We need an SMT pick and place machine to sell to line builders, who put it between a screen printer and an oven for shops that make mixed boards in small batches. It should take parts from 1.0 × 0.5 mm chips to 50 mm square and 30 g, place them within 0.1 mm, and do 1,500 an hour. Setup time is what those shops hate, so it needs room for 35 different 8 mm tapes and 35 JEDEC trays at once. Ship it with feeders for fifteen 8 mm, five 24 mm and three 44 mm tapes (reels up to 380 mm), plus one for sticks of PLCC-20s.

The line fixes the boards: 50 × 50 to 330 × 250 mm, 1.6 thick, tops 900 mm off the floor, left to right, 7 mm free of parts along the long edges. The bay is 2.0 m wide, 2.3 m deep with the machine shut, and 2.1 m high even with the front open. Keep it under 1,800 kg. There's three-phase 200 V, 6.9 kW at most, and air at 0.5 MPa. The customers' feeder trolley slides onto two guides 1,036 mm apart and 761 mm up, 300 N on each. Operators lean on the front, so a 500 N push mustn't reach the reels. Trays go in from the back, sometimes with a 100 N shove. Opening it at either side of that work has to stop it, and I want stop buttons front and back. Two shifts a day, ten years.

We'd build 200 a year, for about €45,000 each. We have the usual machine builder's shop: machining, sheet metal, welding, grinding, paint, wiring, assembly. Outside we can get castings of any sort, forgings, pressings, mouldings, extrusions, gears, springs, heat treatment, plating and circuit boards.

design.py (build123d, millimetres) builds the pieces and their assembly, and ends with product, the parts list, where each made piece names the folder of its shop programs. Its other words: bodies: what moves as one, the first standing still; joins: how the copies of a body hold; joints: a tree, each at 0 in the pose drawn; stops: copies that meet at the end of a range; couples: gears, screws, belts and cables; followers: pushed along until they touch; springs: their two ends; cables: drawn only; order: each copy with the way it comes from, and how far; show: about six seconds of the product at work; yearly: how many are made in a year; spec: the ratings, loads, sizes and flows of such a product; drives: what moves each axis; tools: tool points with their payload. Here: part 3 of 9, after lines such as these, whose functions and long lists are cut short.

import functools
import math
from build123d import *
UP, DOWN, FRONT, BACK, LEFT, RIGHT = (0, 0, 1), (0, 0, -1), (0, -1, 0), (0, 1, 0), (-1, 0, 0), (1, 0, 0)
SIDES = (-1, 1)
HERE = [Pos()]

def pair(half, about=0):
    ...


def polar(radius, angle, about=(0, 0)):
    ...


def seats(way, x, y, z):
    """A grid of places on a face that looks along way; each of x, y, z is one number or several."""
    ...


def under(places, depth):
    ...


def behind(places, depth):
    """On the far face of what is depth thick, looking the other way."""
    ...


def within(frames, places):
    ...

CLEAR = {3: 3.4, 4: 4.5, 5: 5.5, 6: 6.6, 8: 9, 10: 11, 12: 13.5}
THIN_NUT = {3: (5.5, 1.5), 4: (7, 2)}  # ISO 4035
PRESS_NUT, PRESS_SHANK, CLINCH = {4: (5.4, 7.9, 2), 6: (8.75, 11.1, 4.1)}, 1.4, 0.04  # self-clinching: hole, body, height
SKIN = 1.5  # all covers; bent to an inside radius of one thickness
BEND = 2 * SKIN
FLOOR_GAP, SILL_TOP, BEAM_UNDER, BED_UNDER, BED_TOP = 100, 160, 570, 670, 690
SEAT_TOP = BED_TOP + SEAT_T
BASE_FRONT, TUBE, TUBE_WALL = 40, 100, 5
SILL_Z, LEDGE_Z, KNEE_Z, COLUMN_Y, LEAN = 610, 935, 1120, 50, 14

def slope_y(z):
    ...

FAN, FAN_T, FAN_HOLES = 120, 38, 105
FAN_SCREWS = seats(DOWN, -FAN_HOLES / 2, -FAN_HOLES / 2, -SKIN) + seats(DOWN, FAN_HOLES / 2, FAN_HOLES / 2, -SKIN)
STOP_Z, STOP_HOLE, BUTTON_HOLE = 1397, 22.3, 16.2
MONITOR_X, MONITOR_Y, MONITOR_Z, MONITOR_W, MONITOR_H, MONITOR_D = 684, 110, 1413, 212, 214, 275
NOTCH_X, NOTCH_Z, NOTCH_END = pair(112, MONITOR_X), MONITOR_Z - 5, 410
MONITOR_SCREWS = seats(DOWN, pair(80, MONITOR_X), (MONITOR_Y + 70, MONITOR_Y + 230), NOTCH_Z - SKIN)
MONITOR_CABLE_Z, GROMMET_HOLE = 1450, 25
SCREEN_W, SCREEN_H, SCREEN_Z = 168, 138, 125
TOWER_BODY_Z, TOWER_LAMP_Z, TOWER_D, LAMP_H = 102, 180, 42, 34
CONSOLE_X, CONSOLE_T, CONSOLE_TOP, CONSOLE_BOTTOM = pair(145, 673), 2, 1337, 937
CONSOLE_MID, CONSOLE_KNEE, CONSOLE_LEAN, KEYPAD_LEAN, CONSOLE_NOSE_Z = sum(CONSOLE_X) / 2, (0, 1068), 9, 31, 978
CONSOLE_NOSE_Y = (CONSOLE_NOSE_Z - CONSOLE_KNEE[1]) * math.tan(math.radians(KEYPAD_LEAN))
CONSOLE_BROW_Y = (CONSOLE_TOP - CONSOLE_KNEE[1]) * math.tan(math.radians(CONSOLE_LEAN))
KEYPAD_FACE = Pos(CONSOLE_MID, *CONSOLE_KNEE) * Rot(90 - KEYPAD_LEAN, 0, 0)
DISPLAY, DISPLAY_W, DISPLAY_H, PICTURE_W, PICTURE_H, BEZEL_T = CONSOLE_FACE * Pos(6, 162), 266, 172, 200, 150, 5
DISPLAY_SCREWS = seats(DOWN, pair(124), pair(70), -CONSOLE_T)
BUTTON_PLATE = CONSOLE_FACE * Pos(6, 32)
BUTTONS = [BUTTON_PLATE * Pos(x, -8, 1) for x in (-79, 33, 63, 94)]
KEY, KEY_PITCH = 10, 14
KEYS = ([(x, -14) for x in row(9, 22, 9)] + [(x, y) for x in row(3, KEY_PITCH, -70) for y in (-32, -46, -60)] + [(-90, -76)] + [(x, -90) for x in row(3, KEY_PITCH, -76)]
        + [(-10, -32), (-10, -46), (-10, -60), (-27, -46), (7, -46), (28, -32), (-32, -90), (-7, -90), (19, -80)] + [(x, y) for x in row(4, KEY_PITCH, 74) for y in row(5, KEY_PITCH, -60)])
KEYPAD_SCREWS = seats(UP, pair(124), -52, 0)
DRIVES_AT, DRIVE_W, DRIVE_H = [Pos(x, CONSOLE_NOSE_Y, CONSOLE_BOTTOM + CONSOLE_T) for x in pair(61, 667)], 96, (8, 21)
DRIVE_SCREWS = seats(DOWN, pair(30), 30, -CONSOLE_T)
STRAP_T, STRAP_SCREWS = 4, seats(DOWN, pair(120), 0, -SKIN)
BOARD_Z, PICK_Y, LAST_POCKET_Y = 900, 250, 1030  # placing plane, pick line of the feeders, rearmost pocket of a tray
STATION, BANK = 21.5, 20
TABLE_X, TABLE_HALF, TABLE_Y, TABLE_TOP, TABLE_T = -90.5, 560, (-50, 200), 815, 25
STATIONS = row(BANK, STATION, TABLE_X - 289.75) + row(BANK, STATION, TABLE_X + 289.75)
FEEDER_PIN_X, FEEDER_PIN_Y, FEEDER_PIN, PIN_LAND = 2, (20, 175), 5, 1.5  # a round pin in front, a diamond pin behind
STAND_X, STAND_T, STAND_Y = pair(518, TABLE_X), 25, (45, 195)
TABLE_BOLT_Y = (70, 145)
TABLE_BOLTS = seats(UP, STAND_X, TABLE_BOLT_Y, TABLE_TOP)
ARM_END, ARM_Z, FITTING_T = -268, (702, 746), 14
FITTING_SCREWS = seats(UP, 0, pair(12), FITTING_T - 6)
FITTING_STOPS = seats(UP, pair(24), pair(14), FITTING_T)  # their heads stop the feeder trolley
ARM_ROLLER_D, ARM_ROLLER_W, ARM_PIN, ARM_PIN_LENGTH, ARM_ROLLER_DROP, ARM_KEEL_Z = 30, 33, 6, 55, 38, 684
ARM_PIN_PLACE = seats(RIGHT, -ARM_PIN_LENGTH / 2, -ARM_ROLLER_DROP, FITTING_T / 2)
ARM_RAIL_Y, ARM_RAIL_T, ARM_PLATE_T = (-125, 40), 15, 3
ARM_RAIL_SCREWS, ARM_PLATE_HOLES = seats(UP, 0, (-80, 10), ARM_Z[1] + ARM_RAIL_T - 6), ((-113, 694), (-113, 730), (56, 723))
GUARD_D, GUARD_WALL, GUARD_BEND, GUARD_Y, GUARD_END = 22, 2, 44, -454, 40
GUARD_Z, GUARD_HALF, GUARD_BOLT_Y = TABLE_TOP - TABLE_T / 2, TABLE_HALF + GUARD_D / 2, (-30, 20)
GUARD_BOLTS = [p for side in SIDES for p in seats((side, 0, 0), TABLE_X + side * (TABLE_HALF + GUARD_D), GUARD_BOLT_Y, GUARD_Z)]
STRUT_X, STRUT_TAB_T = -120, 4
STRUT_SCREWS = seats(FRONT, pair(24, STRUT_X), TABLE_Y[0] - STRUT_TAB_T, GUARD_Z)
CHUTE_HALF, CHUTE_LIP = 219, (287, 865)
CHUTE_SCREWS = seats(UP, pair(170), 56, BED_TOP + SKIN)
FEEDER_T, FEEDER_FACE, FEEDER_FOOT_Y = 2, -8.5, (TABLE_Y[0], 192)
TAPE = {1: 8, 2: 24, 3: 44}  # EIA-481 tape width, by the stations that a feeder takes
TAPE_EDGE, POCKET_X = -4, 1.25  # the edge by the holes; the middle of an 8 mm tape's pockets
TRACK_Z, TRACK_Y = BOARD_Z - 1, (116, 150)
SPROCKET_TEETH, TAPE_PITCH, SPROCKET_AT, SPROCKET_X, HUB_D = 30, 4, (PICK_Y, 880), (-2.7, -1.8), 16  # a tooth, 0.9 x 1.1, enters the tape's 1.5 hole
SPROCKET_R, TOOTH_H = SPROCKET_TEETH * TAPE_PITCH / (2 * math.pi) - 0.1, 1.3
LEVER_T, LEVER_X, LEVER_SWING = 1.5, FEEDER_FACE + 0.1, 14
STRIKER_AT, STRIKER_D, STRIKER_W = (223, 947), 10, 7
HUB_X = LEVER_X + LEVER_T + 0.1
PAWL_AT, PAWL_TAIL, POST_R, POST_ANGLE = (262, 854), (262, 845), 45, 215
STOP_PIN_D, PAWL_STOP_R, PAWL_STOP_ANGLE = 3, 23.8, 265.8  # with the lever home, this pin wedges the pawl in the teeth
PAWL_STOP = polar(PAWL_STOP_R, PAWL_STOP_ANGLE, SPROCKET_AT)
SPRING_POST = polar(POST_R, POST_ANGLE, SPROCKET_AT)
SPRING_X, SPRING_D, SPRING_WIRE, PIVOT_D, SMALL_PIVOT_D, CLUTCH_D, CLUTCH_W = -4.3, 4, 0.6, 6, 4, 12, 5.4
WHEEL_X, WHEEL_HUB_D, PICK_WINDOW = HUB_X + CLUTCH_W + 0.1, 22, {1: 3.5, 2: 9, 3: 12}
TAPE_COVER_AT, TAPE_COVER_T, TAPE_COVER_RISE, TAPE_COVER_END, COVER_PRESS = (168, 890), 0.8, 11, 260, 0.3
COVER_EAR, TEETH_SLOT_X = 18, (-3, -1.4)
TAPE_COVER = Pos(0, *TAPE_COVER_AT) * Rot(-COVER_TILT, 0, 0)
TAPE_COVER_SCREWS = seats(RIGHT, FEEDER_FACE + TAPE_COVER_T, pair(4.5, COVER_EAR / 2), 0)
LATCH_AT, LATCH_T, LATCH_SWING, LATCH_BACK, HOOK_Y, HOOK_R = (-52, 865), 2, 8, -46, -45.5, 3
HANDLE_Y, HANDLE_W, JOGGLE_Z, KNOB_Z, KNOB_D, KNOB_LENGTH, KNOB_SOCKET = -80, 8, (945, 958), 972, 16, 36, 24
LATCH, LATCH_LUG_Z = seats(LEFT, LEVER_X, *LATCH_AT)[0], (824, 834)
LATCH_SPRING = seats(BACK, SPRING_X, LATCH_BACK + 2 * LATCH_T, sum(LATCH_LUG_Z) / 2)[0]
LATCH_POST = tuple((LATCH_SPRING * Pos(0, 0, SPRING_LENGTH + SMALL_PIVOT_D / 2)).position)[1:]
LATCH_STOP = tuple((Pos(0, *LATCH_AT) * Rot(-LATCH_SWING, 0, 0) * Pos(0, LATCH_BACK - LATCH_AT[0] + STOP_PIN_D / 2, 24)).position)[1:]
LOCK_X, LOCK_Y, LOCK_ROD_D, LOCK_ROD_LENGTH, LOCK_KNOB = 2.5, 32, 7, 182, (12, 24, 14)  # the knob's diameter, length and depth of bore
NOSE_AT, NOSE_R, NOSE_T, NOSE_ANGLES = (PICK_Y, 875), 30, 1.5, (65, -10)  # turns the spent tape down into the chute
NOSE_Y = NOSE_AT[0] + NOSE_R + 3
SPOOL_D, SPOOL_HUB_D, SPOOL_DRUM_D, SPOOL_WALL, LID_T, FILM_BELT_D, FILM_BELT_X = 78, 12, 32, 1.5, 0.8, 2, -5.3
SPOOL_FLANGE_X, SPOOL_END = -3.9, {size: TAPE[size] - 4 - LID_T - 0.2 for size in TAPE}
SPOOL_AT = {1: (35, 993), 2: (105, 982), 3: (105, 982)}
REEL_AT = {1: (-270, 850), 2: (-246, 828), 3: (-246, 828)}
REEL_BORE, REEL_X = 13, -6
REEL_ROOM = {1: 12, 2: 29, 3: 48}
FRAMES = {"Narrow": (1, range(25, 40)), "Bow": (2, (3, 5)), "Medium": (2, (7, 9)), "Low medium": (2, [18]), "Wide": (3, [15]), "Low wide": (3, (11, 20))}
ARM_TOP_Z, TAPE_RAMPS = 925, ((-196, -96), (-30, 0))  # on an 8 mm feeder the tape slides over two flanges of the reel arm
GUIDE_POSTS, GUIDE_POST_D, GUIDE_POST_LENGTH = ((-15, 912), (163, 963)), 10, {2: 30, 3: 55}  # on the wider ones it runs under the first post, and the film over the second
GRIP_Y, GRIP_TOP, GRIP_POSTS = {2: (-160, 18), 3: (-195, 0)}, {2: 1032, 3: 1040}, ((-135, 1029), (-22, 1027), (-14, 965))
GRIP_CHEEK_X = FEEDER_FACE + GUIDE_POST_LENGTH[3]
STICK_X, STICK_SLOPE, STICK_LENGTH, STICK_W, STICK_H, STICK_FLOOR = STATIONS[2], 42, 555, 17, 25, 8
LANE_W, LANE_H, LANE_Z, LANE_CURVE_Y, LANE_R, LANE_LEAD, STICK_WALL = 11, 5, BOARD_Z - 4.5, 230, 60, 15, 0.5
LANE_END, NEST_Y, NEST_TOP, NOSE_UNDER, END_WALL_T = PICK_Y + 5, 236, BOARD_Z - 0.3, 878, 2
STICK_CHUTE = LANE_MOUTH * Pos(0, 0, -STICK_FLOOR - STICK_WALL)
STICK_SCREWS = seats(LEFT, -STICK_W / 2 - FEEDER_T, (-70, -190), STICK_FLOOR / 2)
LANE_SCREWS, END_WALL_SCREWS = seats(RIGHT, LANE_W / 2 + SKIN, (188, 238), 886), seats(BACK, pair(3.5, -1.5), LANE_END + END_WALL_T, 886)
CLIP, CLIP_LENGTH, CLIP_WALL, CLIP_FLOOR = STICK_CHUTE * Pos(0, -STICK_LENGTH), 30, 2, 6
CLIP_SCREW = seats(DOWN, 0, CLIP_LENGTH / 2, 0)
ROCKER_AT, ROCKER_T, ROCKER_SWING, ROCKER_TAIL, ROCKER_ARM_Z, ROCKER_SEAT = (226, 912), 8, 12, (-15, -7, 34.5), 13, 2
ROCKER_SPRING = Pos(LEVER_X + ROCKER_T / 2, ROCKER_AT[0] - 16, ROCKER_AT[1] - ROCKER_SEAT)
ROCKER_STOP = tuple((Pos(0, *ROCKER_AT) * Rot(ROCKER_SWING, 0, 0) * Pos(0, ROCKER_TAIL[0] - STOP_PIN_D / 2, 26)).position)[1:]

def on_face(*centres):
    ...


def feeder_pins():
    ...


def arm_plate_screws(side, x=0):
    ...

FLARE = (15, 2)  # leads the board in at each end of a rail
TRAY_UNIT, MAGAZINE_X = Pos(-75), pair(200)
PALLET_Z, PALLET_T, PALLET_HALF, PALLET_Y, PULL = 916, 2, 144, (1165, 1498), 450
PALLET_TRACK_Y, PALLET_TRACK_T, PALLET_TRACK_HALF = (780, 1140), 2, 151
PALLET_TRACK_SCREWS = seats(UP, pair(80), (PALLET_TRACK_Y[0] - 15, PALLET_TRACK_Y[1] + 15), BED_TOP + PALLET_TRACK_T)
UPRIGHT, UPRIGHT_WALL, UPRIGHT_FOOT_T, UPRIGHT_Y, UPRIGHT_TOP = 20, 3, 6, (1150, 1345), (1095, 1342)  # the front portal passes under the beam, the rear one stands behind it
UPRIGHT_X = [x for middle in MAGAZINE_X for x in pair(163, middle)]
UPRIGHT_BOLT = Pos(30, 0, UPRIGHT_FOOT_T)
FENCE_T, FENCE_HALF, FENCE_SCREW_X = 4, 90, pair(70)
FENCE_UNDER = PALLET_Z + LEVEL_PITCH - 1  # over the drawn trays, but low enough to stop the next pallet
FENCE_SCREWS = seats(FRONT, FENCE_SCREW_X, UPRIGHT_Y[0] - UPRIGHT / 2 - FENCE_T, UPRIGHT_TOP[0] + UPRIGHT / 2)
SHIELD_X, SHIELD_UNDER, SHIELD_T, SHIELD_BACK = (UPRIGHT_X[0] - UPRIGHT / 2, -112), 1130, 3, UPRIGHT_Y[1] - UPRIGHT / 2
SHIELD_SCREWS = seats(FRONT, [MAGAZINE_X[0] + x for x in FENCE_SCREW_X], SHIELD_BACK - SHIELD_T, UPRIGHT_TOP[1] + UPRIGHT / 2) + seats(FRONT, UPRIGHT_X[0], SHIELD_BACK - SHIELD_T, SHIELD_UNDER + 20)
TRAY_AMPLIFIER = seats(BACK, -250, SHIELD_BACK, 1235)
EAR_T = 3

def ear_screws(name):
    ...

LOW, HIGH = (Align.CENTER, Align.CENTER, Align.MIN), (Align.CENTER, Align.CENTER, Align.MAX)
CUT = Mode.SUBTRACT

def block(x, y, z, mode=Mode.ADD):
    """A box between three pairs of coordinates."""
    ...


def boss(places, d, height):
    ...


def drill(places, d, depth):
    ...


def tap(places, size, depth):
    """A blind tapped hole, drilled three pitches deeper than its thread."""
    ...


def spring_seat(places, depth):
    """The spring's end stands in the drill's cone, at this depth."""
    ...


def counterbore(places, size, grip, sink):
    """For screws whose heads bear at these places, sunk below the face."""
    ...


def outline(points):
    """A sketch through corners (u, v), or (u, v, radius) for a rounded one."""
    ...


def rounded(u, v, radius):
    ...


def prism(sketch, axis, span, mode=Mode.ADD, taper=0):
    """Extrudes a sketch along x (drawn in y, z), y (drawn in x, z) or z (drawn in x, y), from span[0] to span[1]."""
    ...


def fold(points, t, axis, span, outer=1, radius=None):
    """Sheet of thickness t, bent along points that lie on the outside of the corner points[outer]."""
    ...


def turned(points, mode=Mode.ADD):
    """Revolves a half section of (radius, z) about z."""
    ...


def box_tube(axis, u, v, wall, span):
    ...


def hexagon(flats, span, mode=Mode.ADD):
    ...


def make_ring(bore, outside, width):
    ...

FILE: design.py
def make_fan():
    with BuildPart() as fan:
        prism(rounded(pair(FAN / 2), pair(FAN / 2), 6), "z", (0, FAN_T))
        drill([Pos(0, 0, FAN_T)], FAN - 6, FAN_T)
        boss([Pos(0, 0, 2)], 50, FAN_T - 4)
        with Locations(*[Rot(0, 0, a) * Pos(39, 0, FAN_T / 2) * Rot(40, 0, 0) for a in range(0, 360, 72)]):
            Box(32, 30, 1.5)
        block(pair(FAN / 2 - 1), pair(3), (2, 5))
        drill(under(FAN_SCREWS, SKIN), 4, 10)
    return fan.part


# ---------------------------------------------------------------- Pieces: console and controls

CONSOLE_PROFILE = [(slope_y(CONSOLE_TOP - CONSOLE_T) - 0.1, CONSOLE_TOP), (CONSOLE_BROW_Y, CONSOLE_TOP), CONSOLE_KNEE, (CONSOLE_NOSE_Y, CONSOLE_NOSE_Z), (CONSOLE_NOSE_Y, CONSOLE_BOTTOM), (COLUMN_Y, CONSOLE_BOTTOM)]


def make_console_face():
    with BuildPart() as face:
        fold(CONSOLE_PROFILE, CONSOLE_T, "x", (CONSOLE_X[0] + CONSOLE_T, CONSOLE_X[1] - CONSOLE_T))
        with Locations(DISPLAY):
            Box(PICTURE_W + 32, PICTURE_H + 10, CONSOLE_T, align=HIGH, mode=CUT)
        drill(within([DISPLAY], DISPLAY_SCREWS) + within([KEYPAD_FACE], KEYPAD_SCREWS) + within(DRIVES_AT, DRIVE_SCREWS), CLEAR[3], CONSOLE_T)
        drill(under(BUTTONS, 1), BUTTON_HOLE, CONSOLE_T)
        with Locations(*[KEYPAD_FACE * Pos(x, y) for x, y in KEYS]):
            Box(KEY + 1, KEY + 1, CONSOLE_T, align=HIGH, mode=CUT)
        with Locations(*[place * Pos(0, 0, sum(DRIVE_H) / 2) for place in DRIVES_AT]):
            Box(DRIVE_W + 1, 2 * CONSOLE_T, DRIVE_H[1] - DRIVE_H[0] + 1, mode=CUT)
    return face.part


def make_console_cheek():
    with BuildPart() as cheek:
        prism(outline([(slope_y(CONSOLE_TOP), CONSOLE_TOP), *[(*p, 2 * CONSOLE_T) for p in CONSOLE_PROFILE[1:5]], CONSOLE_PROFILE[5], (COLUMN_Y, KNEE_Z)]), "x", (0, CONSOLE_T))
    return cheek.part


def make_console_strap():
    with BuildPart() as strap:
        block(pair(CONSOLE_X[1] - CONSOLE_MID - CONSOLE_T), pair(10), (0, STRAP_T))
        drill(under(STRAP_SCREWS, SKIN), 4, STRAP_T)
    return strap.part


def make_button_plate():
    with BuildPart() as plate:
        prism(rounded(pair(DISPLAY_W / 2), pair(22), 2), "z", (0, 1))
        drill([BUTTON_PLATE.inverse() * place for place in BUTTONS], BUTTON_HOLE, 1)
    return plate.part


def make_display():
    with BuildPart() as display:
        prism(rounded(pair(DISPLAY_W / 2), pair(DISPLAY_H / 2), 3), "z", (0, BEZEL_T))
        block(pair(PICTURE_W / 2 + 15), pair(PICTURE_H / 2 + 4), (-22, 0))
        block(pair(PICTURE_W / 2), pair(PICTURE_H / 2), (-2, BEZEL_T), CUT)
        drill(under(DISPLAY_SCREWS, CONSOLE_T), 3, 4.5)
    return display.part


def make_display_glass():
    with BuildPart() as glass:
        block(pair(PICTURE_W / 2 - 1.5), pair(PICTURE_H / 2 - 1.5), (-2, 1))
    return glass.part


def make_keyboard():
    with BuildPart() as keyboard:
        block(pair(132), (-97, -7), (-CONSOLE_T - 7, -CONSOLE_T))
        with Locations(*[Pos(x, y, -CONSOLE_T) for x, y in KEYS]):
            Box(KEY, KEY, CONSOLE_T + 2.5, align=LOW)
        drill(under(KEYPAD_SCREWS, CONSOLE_T), 3, 7)
    return keyboard.part


def make_disk_drive():
    with BuildPart() as drive:
        block(pair(DRIVE_W / 2), (BEND + 2, 100), (0, DRIVE_H[1]))
        block(pair(DRIVE_W / 2), (-1, BEND + 2), DRIVE_H)
        block(pair(45), (-1, 20), (DRIVE_H[0] + 6, DRIVE_H[0] + 9.5), CUT)
        for x in pair(40):  # the slot's flared ends
            block(pair(5, x), (-1, 4), (DRIVE_H[0] + 5, DRIVE_H[0] + 10.5), CUT)
        block((28, 42), (-3, 0), (DRIVE_H[0] + 1, DRIVE_H[0] + 4.5))
        drill(under(DRIVE_SCREWS, CONSOLE_T), 3, 6)
    return drive.part


def make_push_button(width):
    with BuildPart() as button:
        prism(rounded(pair(width / 2), pair(9), 1.5), "z", (0, 5))
        prism(rounded(pair(width / 2 - 2), pair(7), 1), "z", (5, 8))
        boss([Pos(0, 0, -24)], 16, 24)
    return button.part


def make_stop_body():
    with BuildPart() as body:
        turned([(0, -16), (11, -16), (11, 0), (28, 0), (28, 1), (14.75, 1), (14.75, 11), (7.1, 11), (7.1, -8), (0, -8)])
        boss([Pos(0, 0, -45)], 21, 29)
    return body.part


def make_stop_head():
    with BuildPart() as head:
        turned([(0, -3), (7, -3), (7, 16), (20, 16), (20, 28, 5), (9, 32), (0, 32)])
    return head.part


def make_monitor():
    w, screen_z = MONITOR_W / 2, pair(SCREEN_H / 2, SCREEN_Z)
    with BuildPart() as monitor:
        prism(rounded(pair(w), (0, MONITOR_H), 5), "y", (0, MONITOR_D))
        prism(rounded(pair(w - 3), (3, MONITOR_H - 3), 3) - rounded(pair(w - 4), (4, MONITOR_H - 4), 2), "y", (0, 1.5), CUT)  # seam between case and bezel
        block(pair(w), (22, 23.5), (MONITOR_H - 1, MONITOR_H), CUT)
        prism(rounded(pair(SCREEN_W / 2 + 6), (screen_z[0] - 6, screen_z[1] + 6), 14), "y", (0, 4), CUT)
        prism(rounded(pair(SCREEN_W / 2), screen_z, 12), "y", (0, 16), CUT)
        block(pair(w), (0, 1.5), (43, 45), CUT)
        boss(seats(FRONT, (-74, 24, 49, 76), 0, 22), 15, 8)
        for side in SIDES:
            block((side * w, side * (w - 1)), (22, 23.5), (0, MONITOR_H), CUT)
        feet = [Pos(-MONITOR_X, -MONITOR_Y, -MONITOR_Z) * p for p in under(MONITOR_SCREWS, SKIN)]
        boss(under(feet, MONITOR_Z - NOTCH_Z), 18, MONITOR_Z - NOTCH_Z)
        drill(feet, 4, 10)
    return monitor.part


def make_monitor_screen():
    with BuildPart() as screen:
        prism(rounded(pair(SCREEN_W / 2), pair(SCREEN_H / 2, SCREEN_Z), 12), "y", (2, 16))
        with Locations((0, 602, SCREEN_Z)):
            Sphere(600, mode=Mode.INTERSECT)
    return screen.part


def make_tower():
    with BuildPart() as tower:
        r = TOWER_D / 2
        turned([(4, -14), (8, -14), (8, 0), (13, 0), (13, 38), (8.5, 42), (8.5, TOWER_BODY_Z), (r - 3, TOWER_BODY_Z), (r, TOWER_BODY_Z + 4), (r, TOWER_LAMP_Z), (0, TOWER_LAMP_Z), (0, 0), (4, 0)])
    return tower.part


def make_tower_lamp():
    with BuildPart() as lamp:
        Cylinder(TOWER_D / 2, LAMP_H, align=LOW)
        chamfer(lamp.edges().filter_by(GeomType.CIRCLE), 1)
    return lamp.part


def make_main_switch():
    with BuildPart() as switch:
        prism(rounded(pair(24), pair(24), 4), "z", (0, 3))
        boss([Pos(0, 0, 3)], 30, 4)
        block(pair(4), pair(19), (7, 13))
        boss([Pos(0, 0, -60)], 22, 60)
    return switch.part


def make_mains_inlet():
    """Three phases and earth, in a shroud with a keyway."""
    with BuildPart() as inlet:
        turned([(0, -12), (16, -12), (16, 5), (17, 5), (17, 26), (14.5, 26), (14.5, 8), (0, 8)])
        hexagon(36, (0, 5))
        block(pair(2), (13, 15.5), (10, 26), CUT)
        boss(seats(UP, pair(6), pair(6), 8), 4, 14)
    return inlet.part


def make_grommet(sheet):
    r = GROMMET_HOLE / 2
    with BuildPart() as grommet:
        turned([(r - 2.5, -sheet - 2), (r, -sheet - 2), (r + 0.8, -sheet), (r, -sheet), (r, 0), (r + 3, 0), (r + 3, 2, 1), (r - 2.5, 2, 1)])
    return grommet.part


def make_barrel_sensor(d, length):
    """Its face is at z = 0 and looks along +z."""
    with BuildPart() as sensor:
        boss([Pos(0, 0, -length)], d, length)
    return sensor.part


# ---------------------------------------------------------------- Pieces: feeder table and guard rail

def make_feeder_table():
    with BuildPart() as table:
        block(pair(TABLE_HALF, TABLE_X), TABLE_Y, (TABLE_TOP - TABLE_T, TABLE_TOP))
        drill(seats(UP, [x + FEEDER_PIN_X for x in STATIONS], FEEDER_PIN_Y, TABLE_TOP), FEEDER_PIN + 0.05, TABLE_T)
        tap(seats(UP, [x + LOCK_X for x in STATIONS], LOCK_Y, TABLE_TOP), 4, 11)
        drill(TABLE_BOLTS, CLEAR[10], TABLE_T)
        tap(under(GUARD_BOLTS, GUARD_D), 6, 16)
        tap(under(STRUT_SCREWS, STRUT_TAB_T), 5, 11)
    return table.part


def make_table_stand():
    """Its arm reaches out as a guide for the feeder trolley."""
    top, (front, back), (low, high) = TABLE_TOP - TABLE_T, STAND_Y, ARM_Z
    reach = [(front, high, 4), (ARM_END, high), (ARM_END, low), (-215, low, 10), (-185, ARM_KEEL_Z, 10), (10, ARM_KEEL_Z, 10), (30, low, 10), (front, low, 1)]
    with BuildPart() as stand:
        prism(outline([(front, SEAT_TOP), (back, SEAT_TOP), (back, top), (front, top), *reach]), "x", pair(STAND_T / 2))
        for window in ((-190, -130), (-98, -35), (-10, 22)):
            prism(rounded(window, (high - 39, high - 13), 6), "x", pair(STAND_T / 2), CUT)
        drill(seats(UP, 0, TABLE_BOLT_Y, top), CLEAR[10], top - SEAT_TOP)
        tap(seats(FRONT, 0, ARM_END, pair(12, sum(ARM_Z) / 2)), 5, 14)
        drill(under(ARM_RAIL_SCREWS, ARM_RAIL_T - 6), 5, 13)
        drill(under(arm_plate_screws(1), ARM_PLATE_T), 5, STAND_T)
    return stand.part


def make_arm_rail():
    """The trolley's frame slides up on this."""
    with BuildPart() as rail:
        block(pair(STAND_T / 2), ARM_RAIL_Y, (ARM_Z[1], ARM_Z[1] + ARM_RAIL_T))
        counterbore(ARM_RAIL_SCREWS, 5, ARM_RAIL_T - 6, 6)
    return rail.part


def make_arm_plate():
    """Wearing plate on the arm's outer side."""
    low, high = ARM_Z
    with BuildPart() as plate:
        prism(outline([(-123, high - 2, 3), (-123, ARM_KEEL_Z, 3), (-103, ARM_KEEL_Z, 3), (-103, low, 2), (80, low, 3), (80, high - 2, 3)]), "x", pair(ARM_PLATE_T / 2))
        prism(rounded((-100, 44), (low + 7, high - 10), 3), "x", pair(ARM_PLATE_T / 2), CUT)
        drill([seats(RIGHT, ARM_PLATE_T / 2, *at)[0] for at in ARM_PLATE_HOLES], CLEAR[5], ARM_PLATE_T)
    return plate.part


def make_end_fitting():
    """A stop plate with a fork under it for the roller."""
    half, outer, inner, tip = (ARM_Z[1] - ARM_Z[0]) / 2, ARM_PIN_LENGTH / 2, ARM_ROLLER_W / 2 + 0.2, -ARM_ROLLER_DROP - 8
    right = [(inner, -half, 3.2), (inner, tip, 3), (outer, tip, 3), (outer, -half, 3.2), (35, -half, 3), (35, half, 3)]
    with BuildPart() as fitting:
        prism(outline(right + [(-x, y, r) for x, y, r in right[::-1]]), "z", (0, FITTING_T))
        counterbore(FITTING_SCREWS, 5, FITTING_T - 6, 6)
        drill(FITTING_STOPS, 5, FITTING_T)
        drill(behind(ARM_PIN_PLACE, 0), ARM_PIN, ARM_PIN_LENGTH)
    return fitting.part


def make_arm_roller():
    bore, r = ARM_PIN / 2 + 0.05, ARM_ROLLER_D / 2
    with BuildPart() as roller:
        turned([(bore, 0), (r, 0, 4), (r, ARM_ROLLER_W, 4), (bore, ARM_ROLLER_W)])
    return roller.part


def make_guard_rail():
    corners = [(-GUARD_HALF, GUARD_END), (-GUARD_HALF, GUARD_Y), (GUARD_HALF, GUARD_Y), (GUARD_HALF, GUARD_END)]
    with BuildPart() as rail:
        with BuildLine() as path:
            FilletPolyline(*corners, radius=GUARD_BEND)
        with BuildSketch(Plane((*corners[0], 0), z_dir=FRONT)):
            Circle(GUARD_D / 2)
        sweep(path=path.wire())
        drill([Pos(-TABLE_X, 0, -GUARD_Z) * p for p in GUARD_BOLTS], CLEAR[6], GUARD_D)
    return rail.part


def make_guard_strut():
    with BuildPart() as strut:
        boss(seats(BACK, 0, 5, 0), GUARD_D, TABLE_Y[0] - STRUT_TAB_T - GUARD_Y - 5)
        drill(seats(FRONT, 0, 0, 0), GUARD_D - 2 * GUARD_WALL, -GUARD_Y)
        drill(seats(RIGHT, GUARD_D, 0, 0), GUARD_D, 2 * GUARD_D)  # coped to the rail
    return strut.part


def make_strut_tab():
    with BuildPart() as tab:
        prism(rounded(pair(34), pair(TABLE_T / 2), 4), "z", (0, STRUT_TAB_T))
        drill(seats(UP, (-24, 0, 24), 0, STRUT_TAB_T), CLEAR[5], STRUT_TAB_T)
    return tab.part


def make_waste_chute():
    with BuildPart() as chute:
        fold([(BASE_FRONT + 2, BED_TOP), (75, BED_TOP), (CHUTE_LIP[0], 770), CHUTE_LIP], SKIN, "x", pair(CHUTE_HALF))
        drill(CHUTE_SCREWS, CLEAR[5], SKIN)
    return chute.part

# ---------------------------------------------------------------- Pieces: feeders

def feeder_foot(size):
    """The foot on the table, and the holes for the clamp lever or the lock rod."""
    back = FEEDER_FACE - FEEDER_T
    fold([(back, TABLE_TOP + 10), (back, TABLE_TOP), (8 + (size - 1) * STATION, TABLE_TOP)], FEEDER_T, "y", FEEDER_FOOT_Y)
    drill(feeder_pins(), FEEDER_PIN, FEEDER_T)
    if size == 1:
        drill(on_face(LATCH_AT, LATCH_POST), 3, FEEDER_T)
        drill(on_face(LATCH_STOP), STOP_PIN_D, FEEDER_T)
    else:
        drill(seats(UP, LOCK_X + (size - 1) * STATION, LOCK_Y, TABLE_TOP + FEEDER_T), CLEAR[4], FEEDER_T)


def grip_edge(size):
    (front, back), top = GRIP_Y[size], GRIP_TOP[size]
    return [(back, top - 14, 8), (back - 12, top, 8), (front, top, 20)]


def finger_hole(size):
    return rounded(pair(13, GRIP_Y[size][0] + 30), pair(19, GRIP_TOP[size] - 31), 12)


def make_feeder_frame(kind):
    size = FRAMES[kind][0]
    back, low, high, (reel_y, reel_z) = FEEDER_FACE - FEEDER_T, TABLE_TOP + 2 * FEEDER_T, TRACK_Z - 2 * FEEDER_T, REEL_AT[size]
    brow, arm = NOSE_AT[1] + NOSE_R, ARM_TOP_Z - 2 * FEEDER_T
    nose = [(-54, low), (265, low, 4), (NOSE_Y, 840, 4), (NOSE_Y, 890, 6), (268, brow, 4), (TAPE_COVER_END, brow, 3), (TAPE_COVER_END - 4, high), (TRACK_Y[0] - 2, high)]
    windows = [rounded(y, (838, 876), 8) for y in ((18, 74), (88, 150))]
    if size == 1:
        tail = [(60, high, 4), (46, 1004, 8), (24, 1004, 8), (10, arm, 6), (-235, arm, 12), (reel_y - 13, reel_z, 6), (reel_y, reel_z - 16, 6), (-222, 902, 6), (-110, 902, 10), (-66, 876, 10), (-66, 845, 10)]
    else:
        if kind == "Low medium":
            crest = [(55, 928, 10), (-130, 928, 20)]
        elif kind == "Low wide":
            crest = [(72, 920, 6), (44, 920, 6), (32, 980, 12), (-185, 980, 14), (-185, 905, 14)]
            windows += [rounded((-4, 20), (934, 968), 11)]
        else:
            crest = [(GRIP_Y[size][1], 960, 8), *grip_edge(size), (GRIP_Y[size][0], 915, 14)]
            windows += [rounded((GRIP_Y[size][0] + 14, GRIP_Y[size][1] - 18), (975, GRIP_TOP[size] - 14), 14) if kind == "Bow" else finger_hole(size)]
        tail = [(110, high, 3), (110, 952, 3), (173, 952, 6), (173, 973, 8), (110, 998, 12), (86, 985, 10), *crest, (reel_y - 24, reel_z + 6, 10), (reel_y, reel_z - 24, 10), (-80, 845, 14)]
    with BuildPart() as frame:
        prism(outline(nose + tail), "x", (back, FEEDER_FACE))
        feeder_foot(size)
        for top, span in [(TRACK_Z, TRACK_Y)] + [(ARM_TOP_Z, ramp) for ramp in TAPE_RAMPS if size == 1]:
            fold([(back, top - 10), (back, top), (TAPE_EDGE + TAPE[size] + 1, top)], FEEDER_T, "y", span)
        prism(rounded((PAWL_AT[0] - 5, PAWL_AT[0] + 11), (PAWL_AT[1] - 5, PAWL_AT[1] + 9), 3), "x", (back, FEEDER_FACE), CUT)  # room for the pawl's nut
        for window in windows:
            prism(window, "x", (back, FEEDER_FACE), CUT)
        for d, centres in ((3, [SPRING_POST]), (4, [SPROCKET_AT, SPOOL_AT[size]]), (5, [REEL_AT[size]]), (STOP_PIN_D, [PAWL_STOP])):
            drill(on_face(*centres), d, FEEDER_T)
        drill(under(within([TAPE_COVER], TAPE_COVER_SCREWS), TAPE_COVER_T), 3, FEEDER_T)
        if size > 1:
            drill(on_face(*GUIDE_POSTS, *GRIP_POSTS * (kind == "Wide")), CLEAR[4], FEEDER_T)
    return frame.part


def make_grip_cheek():
    """Stands on posts beside the heaviest feeder's frame; the two make its handle."""
    (front, back), (y, z), span = GRIP_Y[3], GUIDE_POSTS[0], (GRIP_CHEEK_X, GRIP_CHEEK_X + FEEDER_T)
    with BuildPart() as cheek:
        prism(outline([(back, z + 18, 8), *grip_edge(3), (front, z + 40, 8)]), "x", span)
        prism(finger_hole(3), "x", span, CUT)
        drill(under(on_face(*GRIP_POSTS), FEEDER_FACE - span[1]), CLEAR[4], FEEDER_T)
    return cheek.part


def make_guide_post(size):
    length = GUIDE_POST_LENGTH[size]
    with BuildPart() as post:
        boss(HERE, GUIDE_POST_D, length)
        drill([Pos(0, 0, length), *seats(DOWN, 0, 0, 0)], 4, 9)
    return post.part


def make_tape_nose(size):
    with BuildPart() as nose:
        with BuildSketch(Plane.YZ.offset(FEEDER_FACE)):
            with Locations(NOSE_AT):
                Circle(NOSE_R + NOSE_T)
                Circle(NOSE_R, mode=CUT)
            add(outline([NOSE_AT, *(polar(2 * NOSE_R, angle, NOSE_AT) for angle in NOSE_ANGLES[::-1])]), mode=Mode.INTERSECT)
        extrude(amount=TAPE_EDGE + TAPE[size] + 1 - FEEDER_FACE)
    return nose.part


def make_tape_cover(size):
    """Its two fingers press the tape's edges beside the teeth and on the tape wheel; the cover film peels off at the pick window's edge. It is lifted by its far edge to slip the tape in."""
    t, far = TAPE_COVER_T, TAPE_EDGE + TAPE[size]
    top, end, pick = TAPE_COVER_RISE + t, TAPE_COVER_END - TAPE_COVER_AT[0], PICK_Y - TAPE_COVER_AT[0]
    span = (TAPE_COVER_RISE, top)
    with BuildPart() as cover:
        fold([(FEEDER_FACE, -5), (FEEDER_FACE, top), (far + 3, top)], t, "y", (0, COVER_EAR), radius=4 * t)
        block((TAPE_EDGE - 0.2, far + 3), (COVER_EAR, end), span)
        block((TEETH_SLOT_X[0], far - 0.9), (pick - PICK_WINDOW[size], end), span, CUT)
        block(TEETH_SLOT_X, (pick - 10, end), span, CUT)
        drill(TAPE_COVER_SCREWS, CLEAR[3], t)
    return cover.part


def make_stop_pin():
    r = STOP_PIN_D / 2
    with BuildPart() as pin:
        turned([(0, -FEEDER_T), (r + CLINCH, -FEEDER_T), (r + CLINCH, -0.1), (r, 0), (r, 5.6), (r - 0.4, 6), (0, 6)])
    return pin.part


def make_clamp_lever():
    (front, back), (low, high), under_table = pair(HANDLE_W / 2, HANDLE_Y), LATCH_LUG_Z, TABLE_TOP - TABLE_T
    (heel, tip), throat, shank = pair(HOOK_R, HOOK_Y), under_table - 4.5, TABLE_Y[0] - 4.5
    with BuildPart() as lever:
        prism(outline([(back, JOGGLE_Z[0] - 4), (front, JOGGLE_Z[0] - 4), (front, 926, 12), (-61, 892, 14), (-65, under_table - 12, 7), (tip, under_table - 12, 4), (tip, under_table, HOOK_R), (heel, under_table, HOOK_R),
                       (heel, throat, 1.4), (shank, throat, 2), (shank, low, 3), (LATCH_BACK - 2, low), (LATCH_BACK - 2, high), (LATCH_BACK - 6, high, 1.5), (LATCH_BACK, 856, 10), (LATCH_BACK, 897, 10), (back, 932, 8)]),
              "x", (LEVER_X, LEVER_X + LATCH_T))
        fold([(LEVER_X, JOGGLE_Z[0] - 6), (LEVER_X, JOGGLE_Z[0]), (-LATCH_T / 2, JOGGLE_Z[1]), (-LATCH_T / 2, KNOB_Z + KNOB_SOCKET)], LATCH_T, "y", (front, back), radius=1.5 * LATCH_T)  # the handle stands over the tape
        fold([(LEVER_X, LATCH_BACK - 3), (LEVER_X, LATCH_BACK + 2 * LATCH_T), (3, LATCH_BACK + 2 * LATCH_T)], LATCH_T, "z", LATCH_LUG_Z, radius=1.5 * LATCH_T)  # the spring hooks in here
        drill([Pos(-SPRING_X) * LATCH_SPRING], 2, LATCH_T)
        drill([LATCH], SMALL_PIVOT_D + 0.15, LATCH_T)
    return lever.part


def make_clamp_knob():
    r = KNOB_D / 2
    with BuildPart() as knob:
        turned([(0, 0), (5.5, 0), (5.5, 14, 20), (r, KNOB_LENGTH - 12, 10), (r, KNOB_LENGTH, r - 1), (0, KNOB_LENGTH)])
        block(pair(LATCH_T / 2), pair(HANDLE_W / 2), (0, KNOB_SOCKET), CUT)
    return knob.part


def make_lock_rod():
    """Its top is knurled for the knob."""
    r, top = LOCK_ROD_D / 2, LOCK_ROD_LENGTH
    with BuildPart() as rod:
        turned([(0, -11), (1.5, -11), (2, -10.5), (2, 0), (r, 0), (r, top - 1), (r - 1, top), (0, top)])
    return rod.part


def make_lock_knob():
    d, length, depth = LOCK_KNOB
    with BuildPart() as knob:
        turned([(0, 0), (d / 2 - 1, 0), (d / 2, 6), (d / 2, length, 1.5), (0, length)])
        drill(seats(DOWN, 0, 0, 0), LOCK_ROD_D, depth)
        with PolarLocations(d / 2 + 0.6, 8):
            Cylinder(1.2, length, align=LOW, mode=CUT)
    return knob.part


def make_feeder_pin():
    """Only a short land fits the table, so the feeder may tilt as it is lifted."""
    r = FEEDER_PIN / 2
    with BuildPart() as pin:
        turned([(0, -9), (1.4, -9), (r, -FEEDER_T - PIN_LAND), (r, -FEEDER_T), (r + 0.02, 0.1 - FEEDER_T), (r + 0.02, 0), (3.5, 0), (3.5, 1), (0, 1)])
    return pin.part


def make_diamond_pin():
    """Relieved along the feeder, so that it only sets the direction."""
    r = FEEDER_PIN / 2
    with BuildPart() as pin:
        add(make_feeder_pin())
        for side in SIDES:
            prism(outline([(-r, side * 0.6), (0, side * 1.9), (r, side * 0.6), (r, side * FEEDER_PIN), (-r, side * FEEDER_PIN)]), "z", (-10, -FEEDER_T), CUT)
    return pin.part


def make_shoulder_screw(thread, d, shoulder, head, sheet=FEEDER_T, head_t=2.4):
    """The shoulder seats at z = 0 and rises along +z; the thread goes through the tapped sheet and a thin nut, which locks it."""
    grip = sheet + THIN_NUT[thread][1]
    with BuildPart() as screw:
        turned([(0, -grip), (thread / 2, -grip), (thread / 2, 0), (d / 2, 0), (d / 2, shoulder), (head / 2, shoulder), (head / 2, shoulder + head_t - 0.4), (head / 2 - 0.4, shoulder + head_t), (0, shoulder + head_t)])
        hexagon(2.5, (shoulder + 0.6, shoulder + head_t), CUT)
    return screw.part


def make_sprocket():
    step = 360 / SPROCKET_TEETH
    tooth = ((SPROCKET_R, -1.7), (SPROCKET_R + TOOTH_H, -0.9), (SPROCKET_R + TOOTH_H, 0.9), (SPROCKET_R, 1.7))
    with BuildPart() as sprocket:
        prism(outline([polar(r, k * step + a) for k in range(SPROCKET_TEETH) for r, a in tooth]), "z", (SPROCKET_X[0] - HUB_X, SPROCKET_X[1] - HUB_X))
        turned([(0, 0), (HUB_D / 2 - 0.04, 0), (HUB_D / 2 + 0.04, SPROCKET_X[0] - HUB_X), (0, SPROCKET_X[0] - HUB_X)])
        Hole(CLUTCH_D / 2 - 0.02)
    return sprocket.part


def make_tape_wheel(size):
    """Idles beside the sprocket; its rim carries the tape's far edge under the nozzle."""
    length, bore = TAPE[size] - 4.2 - WHEEL_X, PIVOT_D / 2 + 0.1
    with BuildPart() as wheel:
        turned([(bore, 0), (WHEEL_HUB_D / 2, 0), (WHEEL_HUB_D / 2, length - 1.2), (SPROCKET_R, length - 1.2), (SPROCKET_R, length), (bore, length)])
    return wheel.part


def make_feed_lever():
    (y, z), (tip_y, tip_z), span = SPROCKET_AT, STRIKER_AT, (LEVER_X, LEVER_X + LEVER_T)
    with BuildPart() as lever:
        prism(outline([(y + 9, z + 6, 5), (PAWL_AT[0] + 7, PAWL_AT[1] - 6, 4), (y - 5, z - 34), (*polar(POST_R + 8, POST_ANGLE + 9, SPROCKET_AT), 3), (*polar(POST_R + 8, POST_ANGLE - LEVER_SWING - 9, SPROCKET_AT), 3),
                       (y - 37, z + 8, 6), (tip_y - 4, tip_z + 4, 3.5), (tip_y + 4, tip_z + 4, 3.5), (y - 21, z + 11, 5)]), "x", span)
        drill(seats(RIGHT, span[1], y, z), PIVOT_D + 0.1, LEVER_T)
        drill(seats(RIGHT, span[1], *PAWL_AT) + seats(RIGHT, span[1], *STRIKER_AT), 3, LEVER_T)
        with BuildSketch(Plane.YZ.offset(LEVER_X)):  # the spring post ends the swing in one slot, the pawl's stop passes through the other
            with BuildLine(mode=Mode.PRIVATE):
                swing = CenterArc(SPROCKET_AT, POST_R, POST_ANGLE - LEVER_SWING + 0.25, LEVER_SWING - 0.5)
                passage = CenterArc(SPROCKET_AT, PAWL_STOP_R, PAWL_STOP_ANGLE - LEVER_SWING, LEVER_SWING)
            SlotArc(swing, SMALL_PIVOT_D + 0.4)
            SlotArc(passage, STOP_PIN_D + 1)
        extrude(amount=LEVER_T, mode=CUT)
    return lever.part


def make_striker():
    grip, r = LEVER_T + THIN_NUT[3][1] + 0.5, STRIKER_D / 2
    with BuildPart() as striker:
        turned([(0, -grip), (1.5, -grip), (1.5, 0), (r, 0), (r, STRIKER_W - 0.5), (r - 0.5, STRIKER_W), (0, STRIKER_W)])
        hexagon(2.5, (STRIKER_W - 2.5, STRIKER_W), CUT)
    return striker.part


def make_pawl():
    """About its pivot: the nose lies between the two lowest teeth, the spring hooks into the tail."""
    nose_y, nose_z = SPROCKET_AT[0] - PAWL_AT[0] - 0.95, SPROCKET_AT[1] - SPROCKET_R - 0.05 - PAWL_AT[1]
    tail = PAWL_TAIL[1] - PAWL_AT[1]
    with BuildPart() as pawl:
        prism(outline([(nose_y, nose_z), (nose_y, nose_z - 3.4, 1), (-3.1, -3.6, 1.5), (-3.1, tail - 3.1, 2.5), (3.1, tail - 3.1, 2.5), (4.4, 4, 3.5), (-7, 4), (nose_y + 0.6, nose_z)]), "z", (0, SPROCKET_X[1] - HUB_X))
        Hole(SMALL_PIVOT_D / 2 + 0.08)
        with Locations((0, tail)):
            Hole(0.8)
    return pawl.part


def make_film_spool(size):
    """Takes up the cover film between its flange and the lid; the film's end is knotted into the notch of the drum."""
    first, last, bore, drum = SPOOL_FLANGE_X - LEVER_X, SPOOL_END[size] - LEVER_X, PIVOT_D / 2 + 0.1, SPOOL_DRUM_D / 2
    floor = first + SPOOL_WALL
    draft, hub_draft = (length * math.tan(math.radians(1)) for length in (last - floor, first))
    with BuildPart() as spool:
        turned([(bore + hub_draft, 0), (SPOOL_HUB_D / 2 - hub_draft / 2, 0), (SPOOL_HUB_D / 2 + hub_draft / 2, first, 0.4), (SPOOL_D / 2, first), (SPOOL_D / 2, floor), (drum, floor, 0.6), (drum - draft, last), (drum - draft - 1.2, last),
                (drum - 2 * draft - 1.2, floor, 0.6), (bore + SPOOL_WALL + 2 * draft, floor, 0.6), (bore + SPOOL_WALL + draft, last), (bore + draft, last), (bore, first)])
        prism(outline([(-1, last - 5), (1, last - 5), (1.2, last), (-1.2, last)]), "x", (drum - 4, drum), CUT)
    return spool.part


def make_spool_lid():
    """Snaps sideways over the axle; pushed back, its keyhole comes off over the axle's head."""
    with BuildPart() as lid:
        add(make_ring(PIVOT_D + 0.3, SPOOL_D, LID_T))
        drill([Pos(9, 0, LID_T)], 11, LID_T)
        block((0, 9), pair(PIVOT_D / 2 - 0.15), (0, LID_T), CUT)
    return lid.part


def belt_loop(a, ra, b, rb):
    """The outline of a taut loop round two wheels."""
    angle = math.degrees(math.atan2(b[1] - a[1], b[0] - a[0]))
    wrap = math.degrees(math.acos((ra - rb) / math.dist(a, b)))
    with BuildLine() as loop:
        ThreePointArc(polar(ra, angle + wrap, a), polar(ra, angle + 180, a), polar(ra, angle - wrap, a))
        Line(polar(ra, angle - wrap, a), polar(rb, angle - wrap, b))
        ThreePointArc(polar(rb, angle - wrap, b), polar(rb, angle, b), polar(rb, angle + wrap, b))
        Line(polar(rb, angle + wrap, b), polar(ra, angle + wrap, a))
    return loop.wire()


def make_belt(a, ra, b, rb, thickness, width):
    with BuildPart() as belt:
        extrude(Face(belt_loop(a, ra + thickness, b, rb + thickness), [belt_loop(a, ra, b, rb)]), width, UP)
    return belt.part


def make_film_belt(size):
    spool = (SPOOL_AT[size][0] - SPROCKET_AT[0], SPOOL_AT[size][1] - SPROCKET_AT[1])
    return make_belt((0, 0), HUB_D / 2, spool, SPOOL_HUB_D / 2, 1.2, FILM_BELT_D)


def make_reel_stud():
    with BuildPart() as stud:
        turned([(0, -FEEDER_T), (2.5 + CLINCH, -FEEDER_T), (2.5 + CLINCH, -0.1), (2.5, 0), (2.5, 7.5), (2, 8), (0, 8)])
    return stud.part


def make_reel_pin(size):
    cap, length = (15 if size == 1 else 29), REEL_X - FEEDER_FACE + REEL_ROOM[size] + 0.3
    with BuildPart() as pin:
        r = REEL_BORE / 2 - 0.1
        turned([(0, 0), (r - 0.5, 0), (r, 0.5), (r, length), (cap, length), (cap, length + 1.5), (cap - 1, length + 2.5), (0, length + 2.5)])
        tap(seats(DOWN, 0, 0, 0), 5, 9)
    return pin.part


def make_reel(d, width, windows=3):
    """EIA-481 reel without its tape, which is a piece of its own."""
    r, core = d / 2, 0.3 * d / 2
    with BuildPart() as reel:
        bore, hub = REEL_BORE / 2, FEEDER_FACE - REEL_X + 0.2
        turned([(bore, hub), (12, hub), (12, 0), (r, 0), (r, 1.8), (core, 1.8), (core, width - 1.8), (r, width - 1.8), (r, width), (bore, width)])
        for k in range(windows):
            a = k * 360 / windows
            prism(outline([(*polar(0.4 * r, a - 16), 3), (*polar(0.8 * r, a - 17), 4), (*polar(0.8 * r, a + 17), 4), (*polar(0.4 * r, a + 16), 3)]), "z", (0, width), CUT)
    return reel.part


def make_tape_coil(d, width):
    return make_ring(0.3 * d, 0.74 * d, width - 3.6)


def on_chute(y, z):
    return tuple((STICK_CHUTE * Pos(0, y, z)).position)[1:]


def make_stick_stand():
    back, low = FEEDER_FACE - FEEDER_T, TABLE_TOP + 2 * FEEDER_T
    with BuildPart() as stand:
        prism(outline([(-54, low), (245, low, 4), (LANE_END, 835, 4), (LANE_END, LANE_Z, 3), (NEST_Y, LANE_Z, 2), (NEST_Y - 2, 918, 5), (210, 940, 5), (*on_chute(-12, STICK_H - 2), 6), (*on_chute(-210, STICK_H - 2), 6),
                       (*on_chute(-210, -3), 6), (*on_chute(-140, -3), 10), (40, 902, 14), (-66, 902, 10), (-66, 845, 10)]), "x", (back, FEEDER_FACE))
        feeder_foot(1)
        prism(rounded((60, 150), (838, 890), 10), "x", (back, FEEDER_FACE), CUT)
        drill(on_face(ROCKER_AT) + under(LANE_SCREWS, LANE_W / 2 + SKIN - FEEDER_FACE), 3, FEEDER_T)
        drill(on_face(ROCKER_STOP), STOP_PIN_D, FEEDER_T)
        drill(within([STICK_CHUTE], STICK_SCREWS), CLEAR[4], FEEDER_T)
    return stand.part


def stick_nose_side():
    heel, brow, roof, pad = on_chute(0, 0), on_chute(0, STICK_FLOOR + LANE_H + 4), LANE_Z + LANE_H + 4, ROCKER_AT[1]
    return outline([(heel[0], NOSE_UNDER, 3), (LANE_END, NOSE_UNDER), (LANE_END, NEST_TOP), (NEST_Y - 1, NEST_TOP, 2.1), (NEST_Y - 1, roof), (215, roof, 2.1), (215, pad), (204, pad, 4), brow, heel])


def make_stick_nose():
    """The lane is milled from the right side, which the lane cover shuts."""
    turn = math.tan(math.radians(STICK_SLOPE / 2))
    floor, roof = ([on_chute(-1, STICK_FLOOR + STICK_WALL + rise), (LANE_CURVE_Y - (LANE_R - rise) * turn, LANE_Z + rise, LANE_R - rise), (LANE_END + 1, LANE_Z + rise)] for rise in (0, LANE_H))
    with BuildPart() as nose:
        prism(stick_nose_side(), "x", (FEEDER_FACE, LANE_W / 2))
        prism(outline(floor + roof[::-1]), "x", pair(LANE_W / 2), CUT)
        drill(under(LANE_SCREWS, SKIN), CLEAR[3], LANE_W / 2 - FEEDER_FACE)
        tap(under(END_WALL_SCREWS, END_WALL_T), 3, 7)
        spring_seat(under([ROCKER_SPRING], -ROCKER_SEAT), ROCKER_SEAT)
    return nose.part


def make_lane_cover():
    with BuildPart() as cover:
        prism(stick_nose_side(), "x", (LANE_W / 2, LANE_W / 2 + SKIN))
        drill(LANE_SCREWS, CLEAR[3], SKIN)
    return cover.part


def make_end_wall():
    with BuildPart() as wall:
        prism(rounded(pair(7.5, -1.5), (NOSE_UNDER, NEST_TOP), 1), "y", (LANE_END, LANE_END + END_WALL_T))
        drill(END_WALL_SCREWS, CLEAR[3], END_WALL_T)
    return wall.part


def make_escapement():
    """About its pivot."""
    (front, back, top), toe, arm = ROCKER_TAIL, NEST_TOP - ROCKER_AT[1], ROCKER_ARM_Z
    with BuildPart() as rocker:
        prism(outline([(12, toe), (16, toe), (16, 0, 3), (2, 9, 5), (back, 22, 5), (back, top, 3.9), (front, top, 3.9), (front, arm + 6, 1), (-22, arm + 6, 1), (-22, arm), (-8, arm, 2), (-6, -5.5, 4), (12, -5.5, 2)]),
              "x", (LEVER_X, LEVER_X + ROCKER_T))
        drill(seats(LEFT, LEVER_X, 0, 0), SMALL_PIVOT_D + 0.1, ROCKER_T)
        spring_seat(seats(DOWN, ROCKER_SPRING.position.X, ROCKER_SPRING.position.Y - ROCKER_AT[0], arm), ROCKER_SEAT)
    return rocker.part


def make_stick_chute():
    w, lane = STICK_W / 2, LANE_W / 2 + STICK_WALL
    with BuildPart() as chute:
        prism(outline([(-w, 0), (w, 0), (w, STICK_H), (lane, STICK_H), (lane, STICK_FLOOR), (-lane, STICK_FLOOR), (-lane, STICK_H), (-w, STICK_H)]), "y", (-STICK_LENGTH, 0))
        drill(under(STICK_SCREWS, FEEDER_T), 4, STICK_W)
    return chute.part


def make_stick_clip():
    """Slides on the chute's end; its thumb screw draws the tongue down on the stick."""
    w, top, tongue = STICK_W / 2 + 0.2, STICK_H + 0.5, STICK_FLOOR + LANE_H + 2 * STICK_WALL - 0.2
    with BuildPart() as clip:
        block(pair(w + CLIP_WALL), (0, CLIP_LENGTH), (-0.5 - CLIP_FLOOR, top + CLIP_WALL))
        prism(outline([(-w, -0.5), (w, -0.5), (w, top), (4, top), (4, tongue), (-4, tongue), (-4, top), (-w, top)]), "y", (0, CLIP_LENGTH), CUT)
        drill(under(CLIP_SCREW, -0.5 - CLIP_FLOOR), 4, CLIP_FLOOR)
    return clip.part


def make_thumb_screw():
    """DIN 653 M4 x 12; its tip is at z = 0."""
    with BuildPart() as screw:
        turned([(0, 0), (1.5, 0), (2, 0.5), (2, 12), (8, 12, 0.5), (8, 15.5, 0.5), (0, 15.5)])
    return screw.part


def make_stick():
    half, top = LANE_W / 2 - 0.15, STICK_FLOOR + STICK_WALL + LANE_H - 0.2
    with BuildPart() as stick:
        block(pair(half + STICK_WALL), (-STICK_LENGTH - 10, 0), (STICK_FLOOR, top + STICK_WALL))
        block(pair(half), (-STICK_LENGTH - 10, 0), (STICK_FLOOR + STICK_WALL, top), CUT)
    return stick.part


# ---------------------------------------------------------------- Pieces: tray unit

def make_upright(low, high, tapped=False):
    with BuildPart() as upright:
        box_tube("z", pair(UPRIGHT / 2), pair(UPRIGHT / 2), UPRIGHT_WALL, (low, high))
        if tapped:
            drill(seats(FRONT, 0, -UPRIGHT / 2, SHIELD_SCREWS[-1].position.Z), 4, UPRIGHT_WALL)
    return upright.part


def make_lintel():
    """One drilling serves the fences and the shield."""
    with BuildPart() as lintel:
        box_tube("x", pair(UPRIGHT / 2), (0, UPRIGHT), UPRIGHT_WALL, pair(UPRIGHT_X[-1] + UPRIGHT / 2))
        drill(seats(FRONT, [middle + x for middle in MAGAZINE_X for x in FENCE_SCREW_X], -UPRIGHT / 2, UPRIGHT / 2), 4, UPRIGHT_WALL)
    return lintel.part


def make_portal_tie():
    with BuildPart() as tie:
        box_tube("y", pair(UPRIGHT / 2), (-UPRIGHT, 0), UPRIGHT_WALL, (UPRIGHT_Y[0] + UPRIGHT / 2, UPRIGHT_Y[1] - UPRIGHT / 2))
    return tie.part


def make_upright_foot():
    with BuildPart() as foot:
        prism(rounded((-UPRIGHT / 2, 44), pair(15), 3), "z", (0, UPRIGHT_FOOT_T))
        drill([UPRIGHT_BOLT], CLEAR[8], UPRIGHT_FOOT_T)
    return foot.part


def make_fence():
    """Stops the upper pallets from being pushed out under the beam as they are loaded."""
    back = UPRIGHT_Y[0] - UPRIGHT / 2
    with BuildPart() as fence:
        prism(rounded(pair(FENCE_HALF), (FENCE_UNDER, UPRIGHT_TOP[0] + UPRIGHT), 5), "y", (back - FENCE_T, back))
        drill(FENCE_SCREWS, CLEAR[4], FENCE_T)
    return fence.part


def make_shield():
    """Carries the lift's amplifier on its back."""
    with BuildPart() as shield:
        prism(rounded(SHIELD_X, (SHIELD_UNDER, UPRIGHT_TOP[1] + UPRIGHT), 5), "y", (SHIELD_BACK - SHIELD_T, SHIELD_BACK))
        drill(SHIELD_SCREWS, CLEAR[4], SHIELD_T)
        drill(under(within(TRAY_AMPLIFIER, ear_screws("Small amplifier")), EAR_T), 4, SHIELD_T)
    return shield.part


def hat(y, top, toe):
    """The outside of a sheet that stands on the bed with two feet."""
    return [(y[0] - toe[0], BED_TOP + toe[1]), (y[0], BED_TOP + toe[1]), (y[0], top), (y[1], top), (y[1], BED_TOP + toe[1]), (y[1] + toe[0], BED_TOP + toe[1])]


def make_pallet_track():
    """Its rear leg keeps the lower pallets in their magazine."""
    front, t = PALLET_TRACK_Y[0], PALLET_TRACK_T
    with BuildPart() as track:
        fold(hat(PALLET_TRACK_Y, PALLET_Z, (24, t)), t, "x", pair(PALLET_TRACK_HALF), outer=2)
        for side in SIDES:  # clears the conveyor's stand
            block((side * 100, side * PALLET_TRACK_HALF), (front - 30, front + 3 * t), (BED_TOP, PALLET_Z), CUT)
        drill(PALLET_TRACK_SCREWS, CLEAR[5], t)
    return track.part


def make_track_strip():
    """Guides a pallet's edge; both ends are flared."""
    half, inner = (PALLET_TRACK_Y[1] - PALLET_TRACK_Y[0]) / 2 - 8, PALLET_HALF + 0.3
    with BuildPart() as strip:
        prism(outline([(PALLET_TRACK_HALF, -half), (PALLET_TRACK_HALF, half), (inner + FLARE[1], half), (inner, half - FLARE[0]), (inner, FLARE[0] - half), (inner + FLARE[1], -half)]), "z", (0, PALLET_T))
    return strip.part
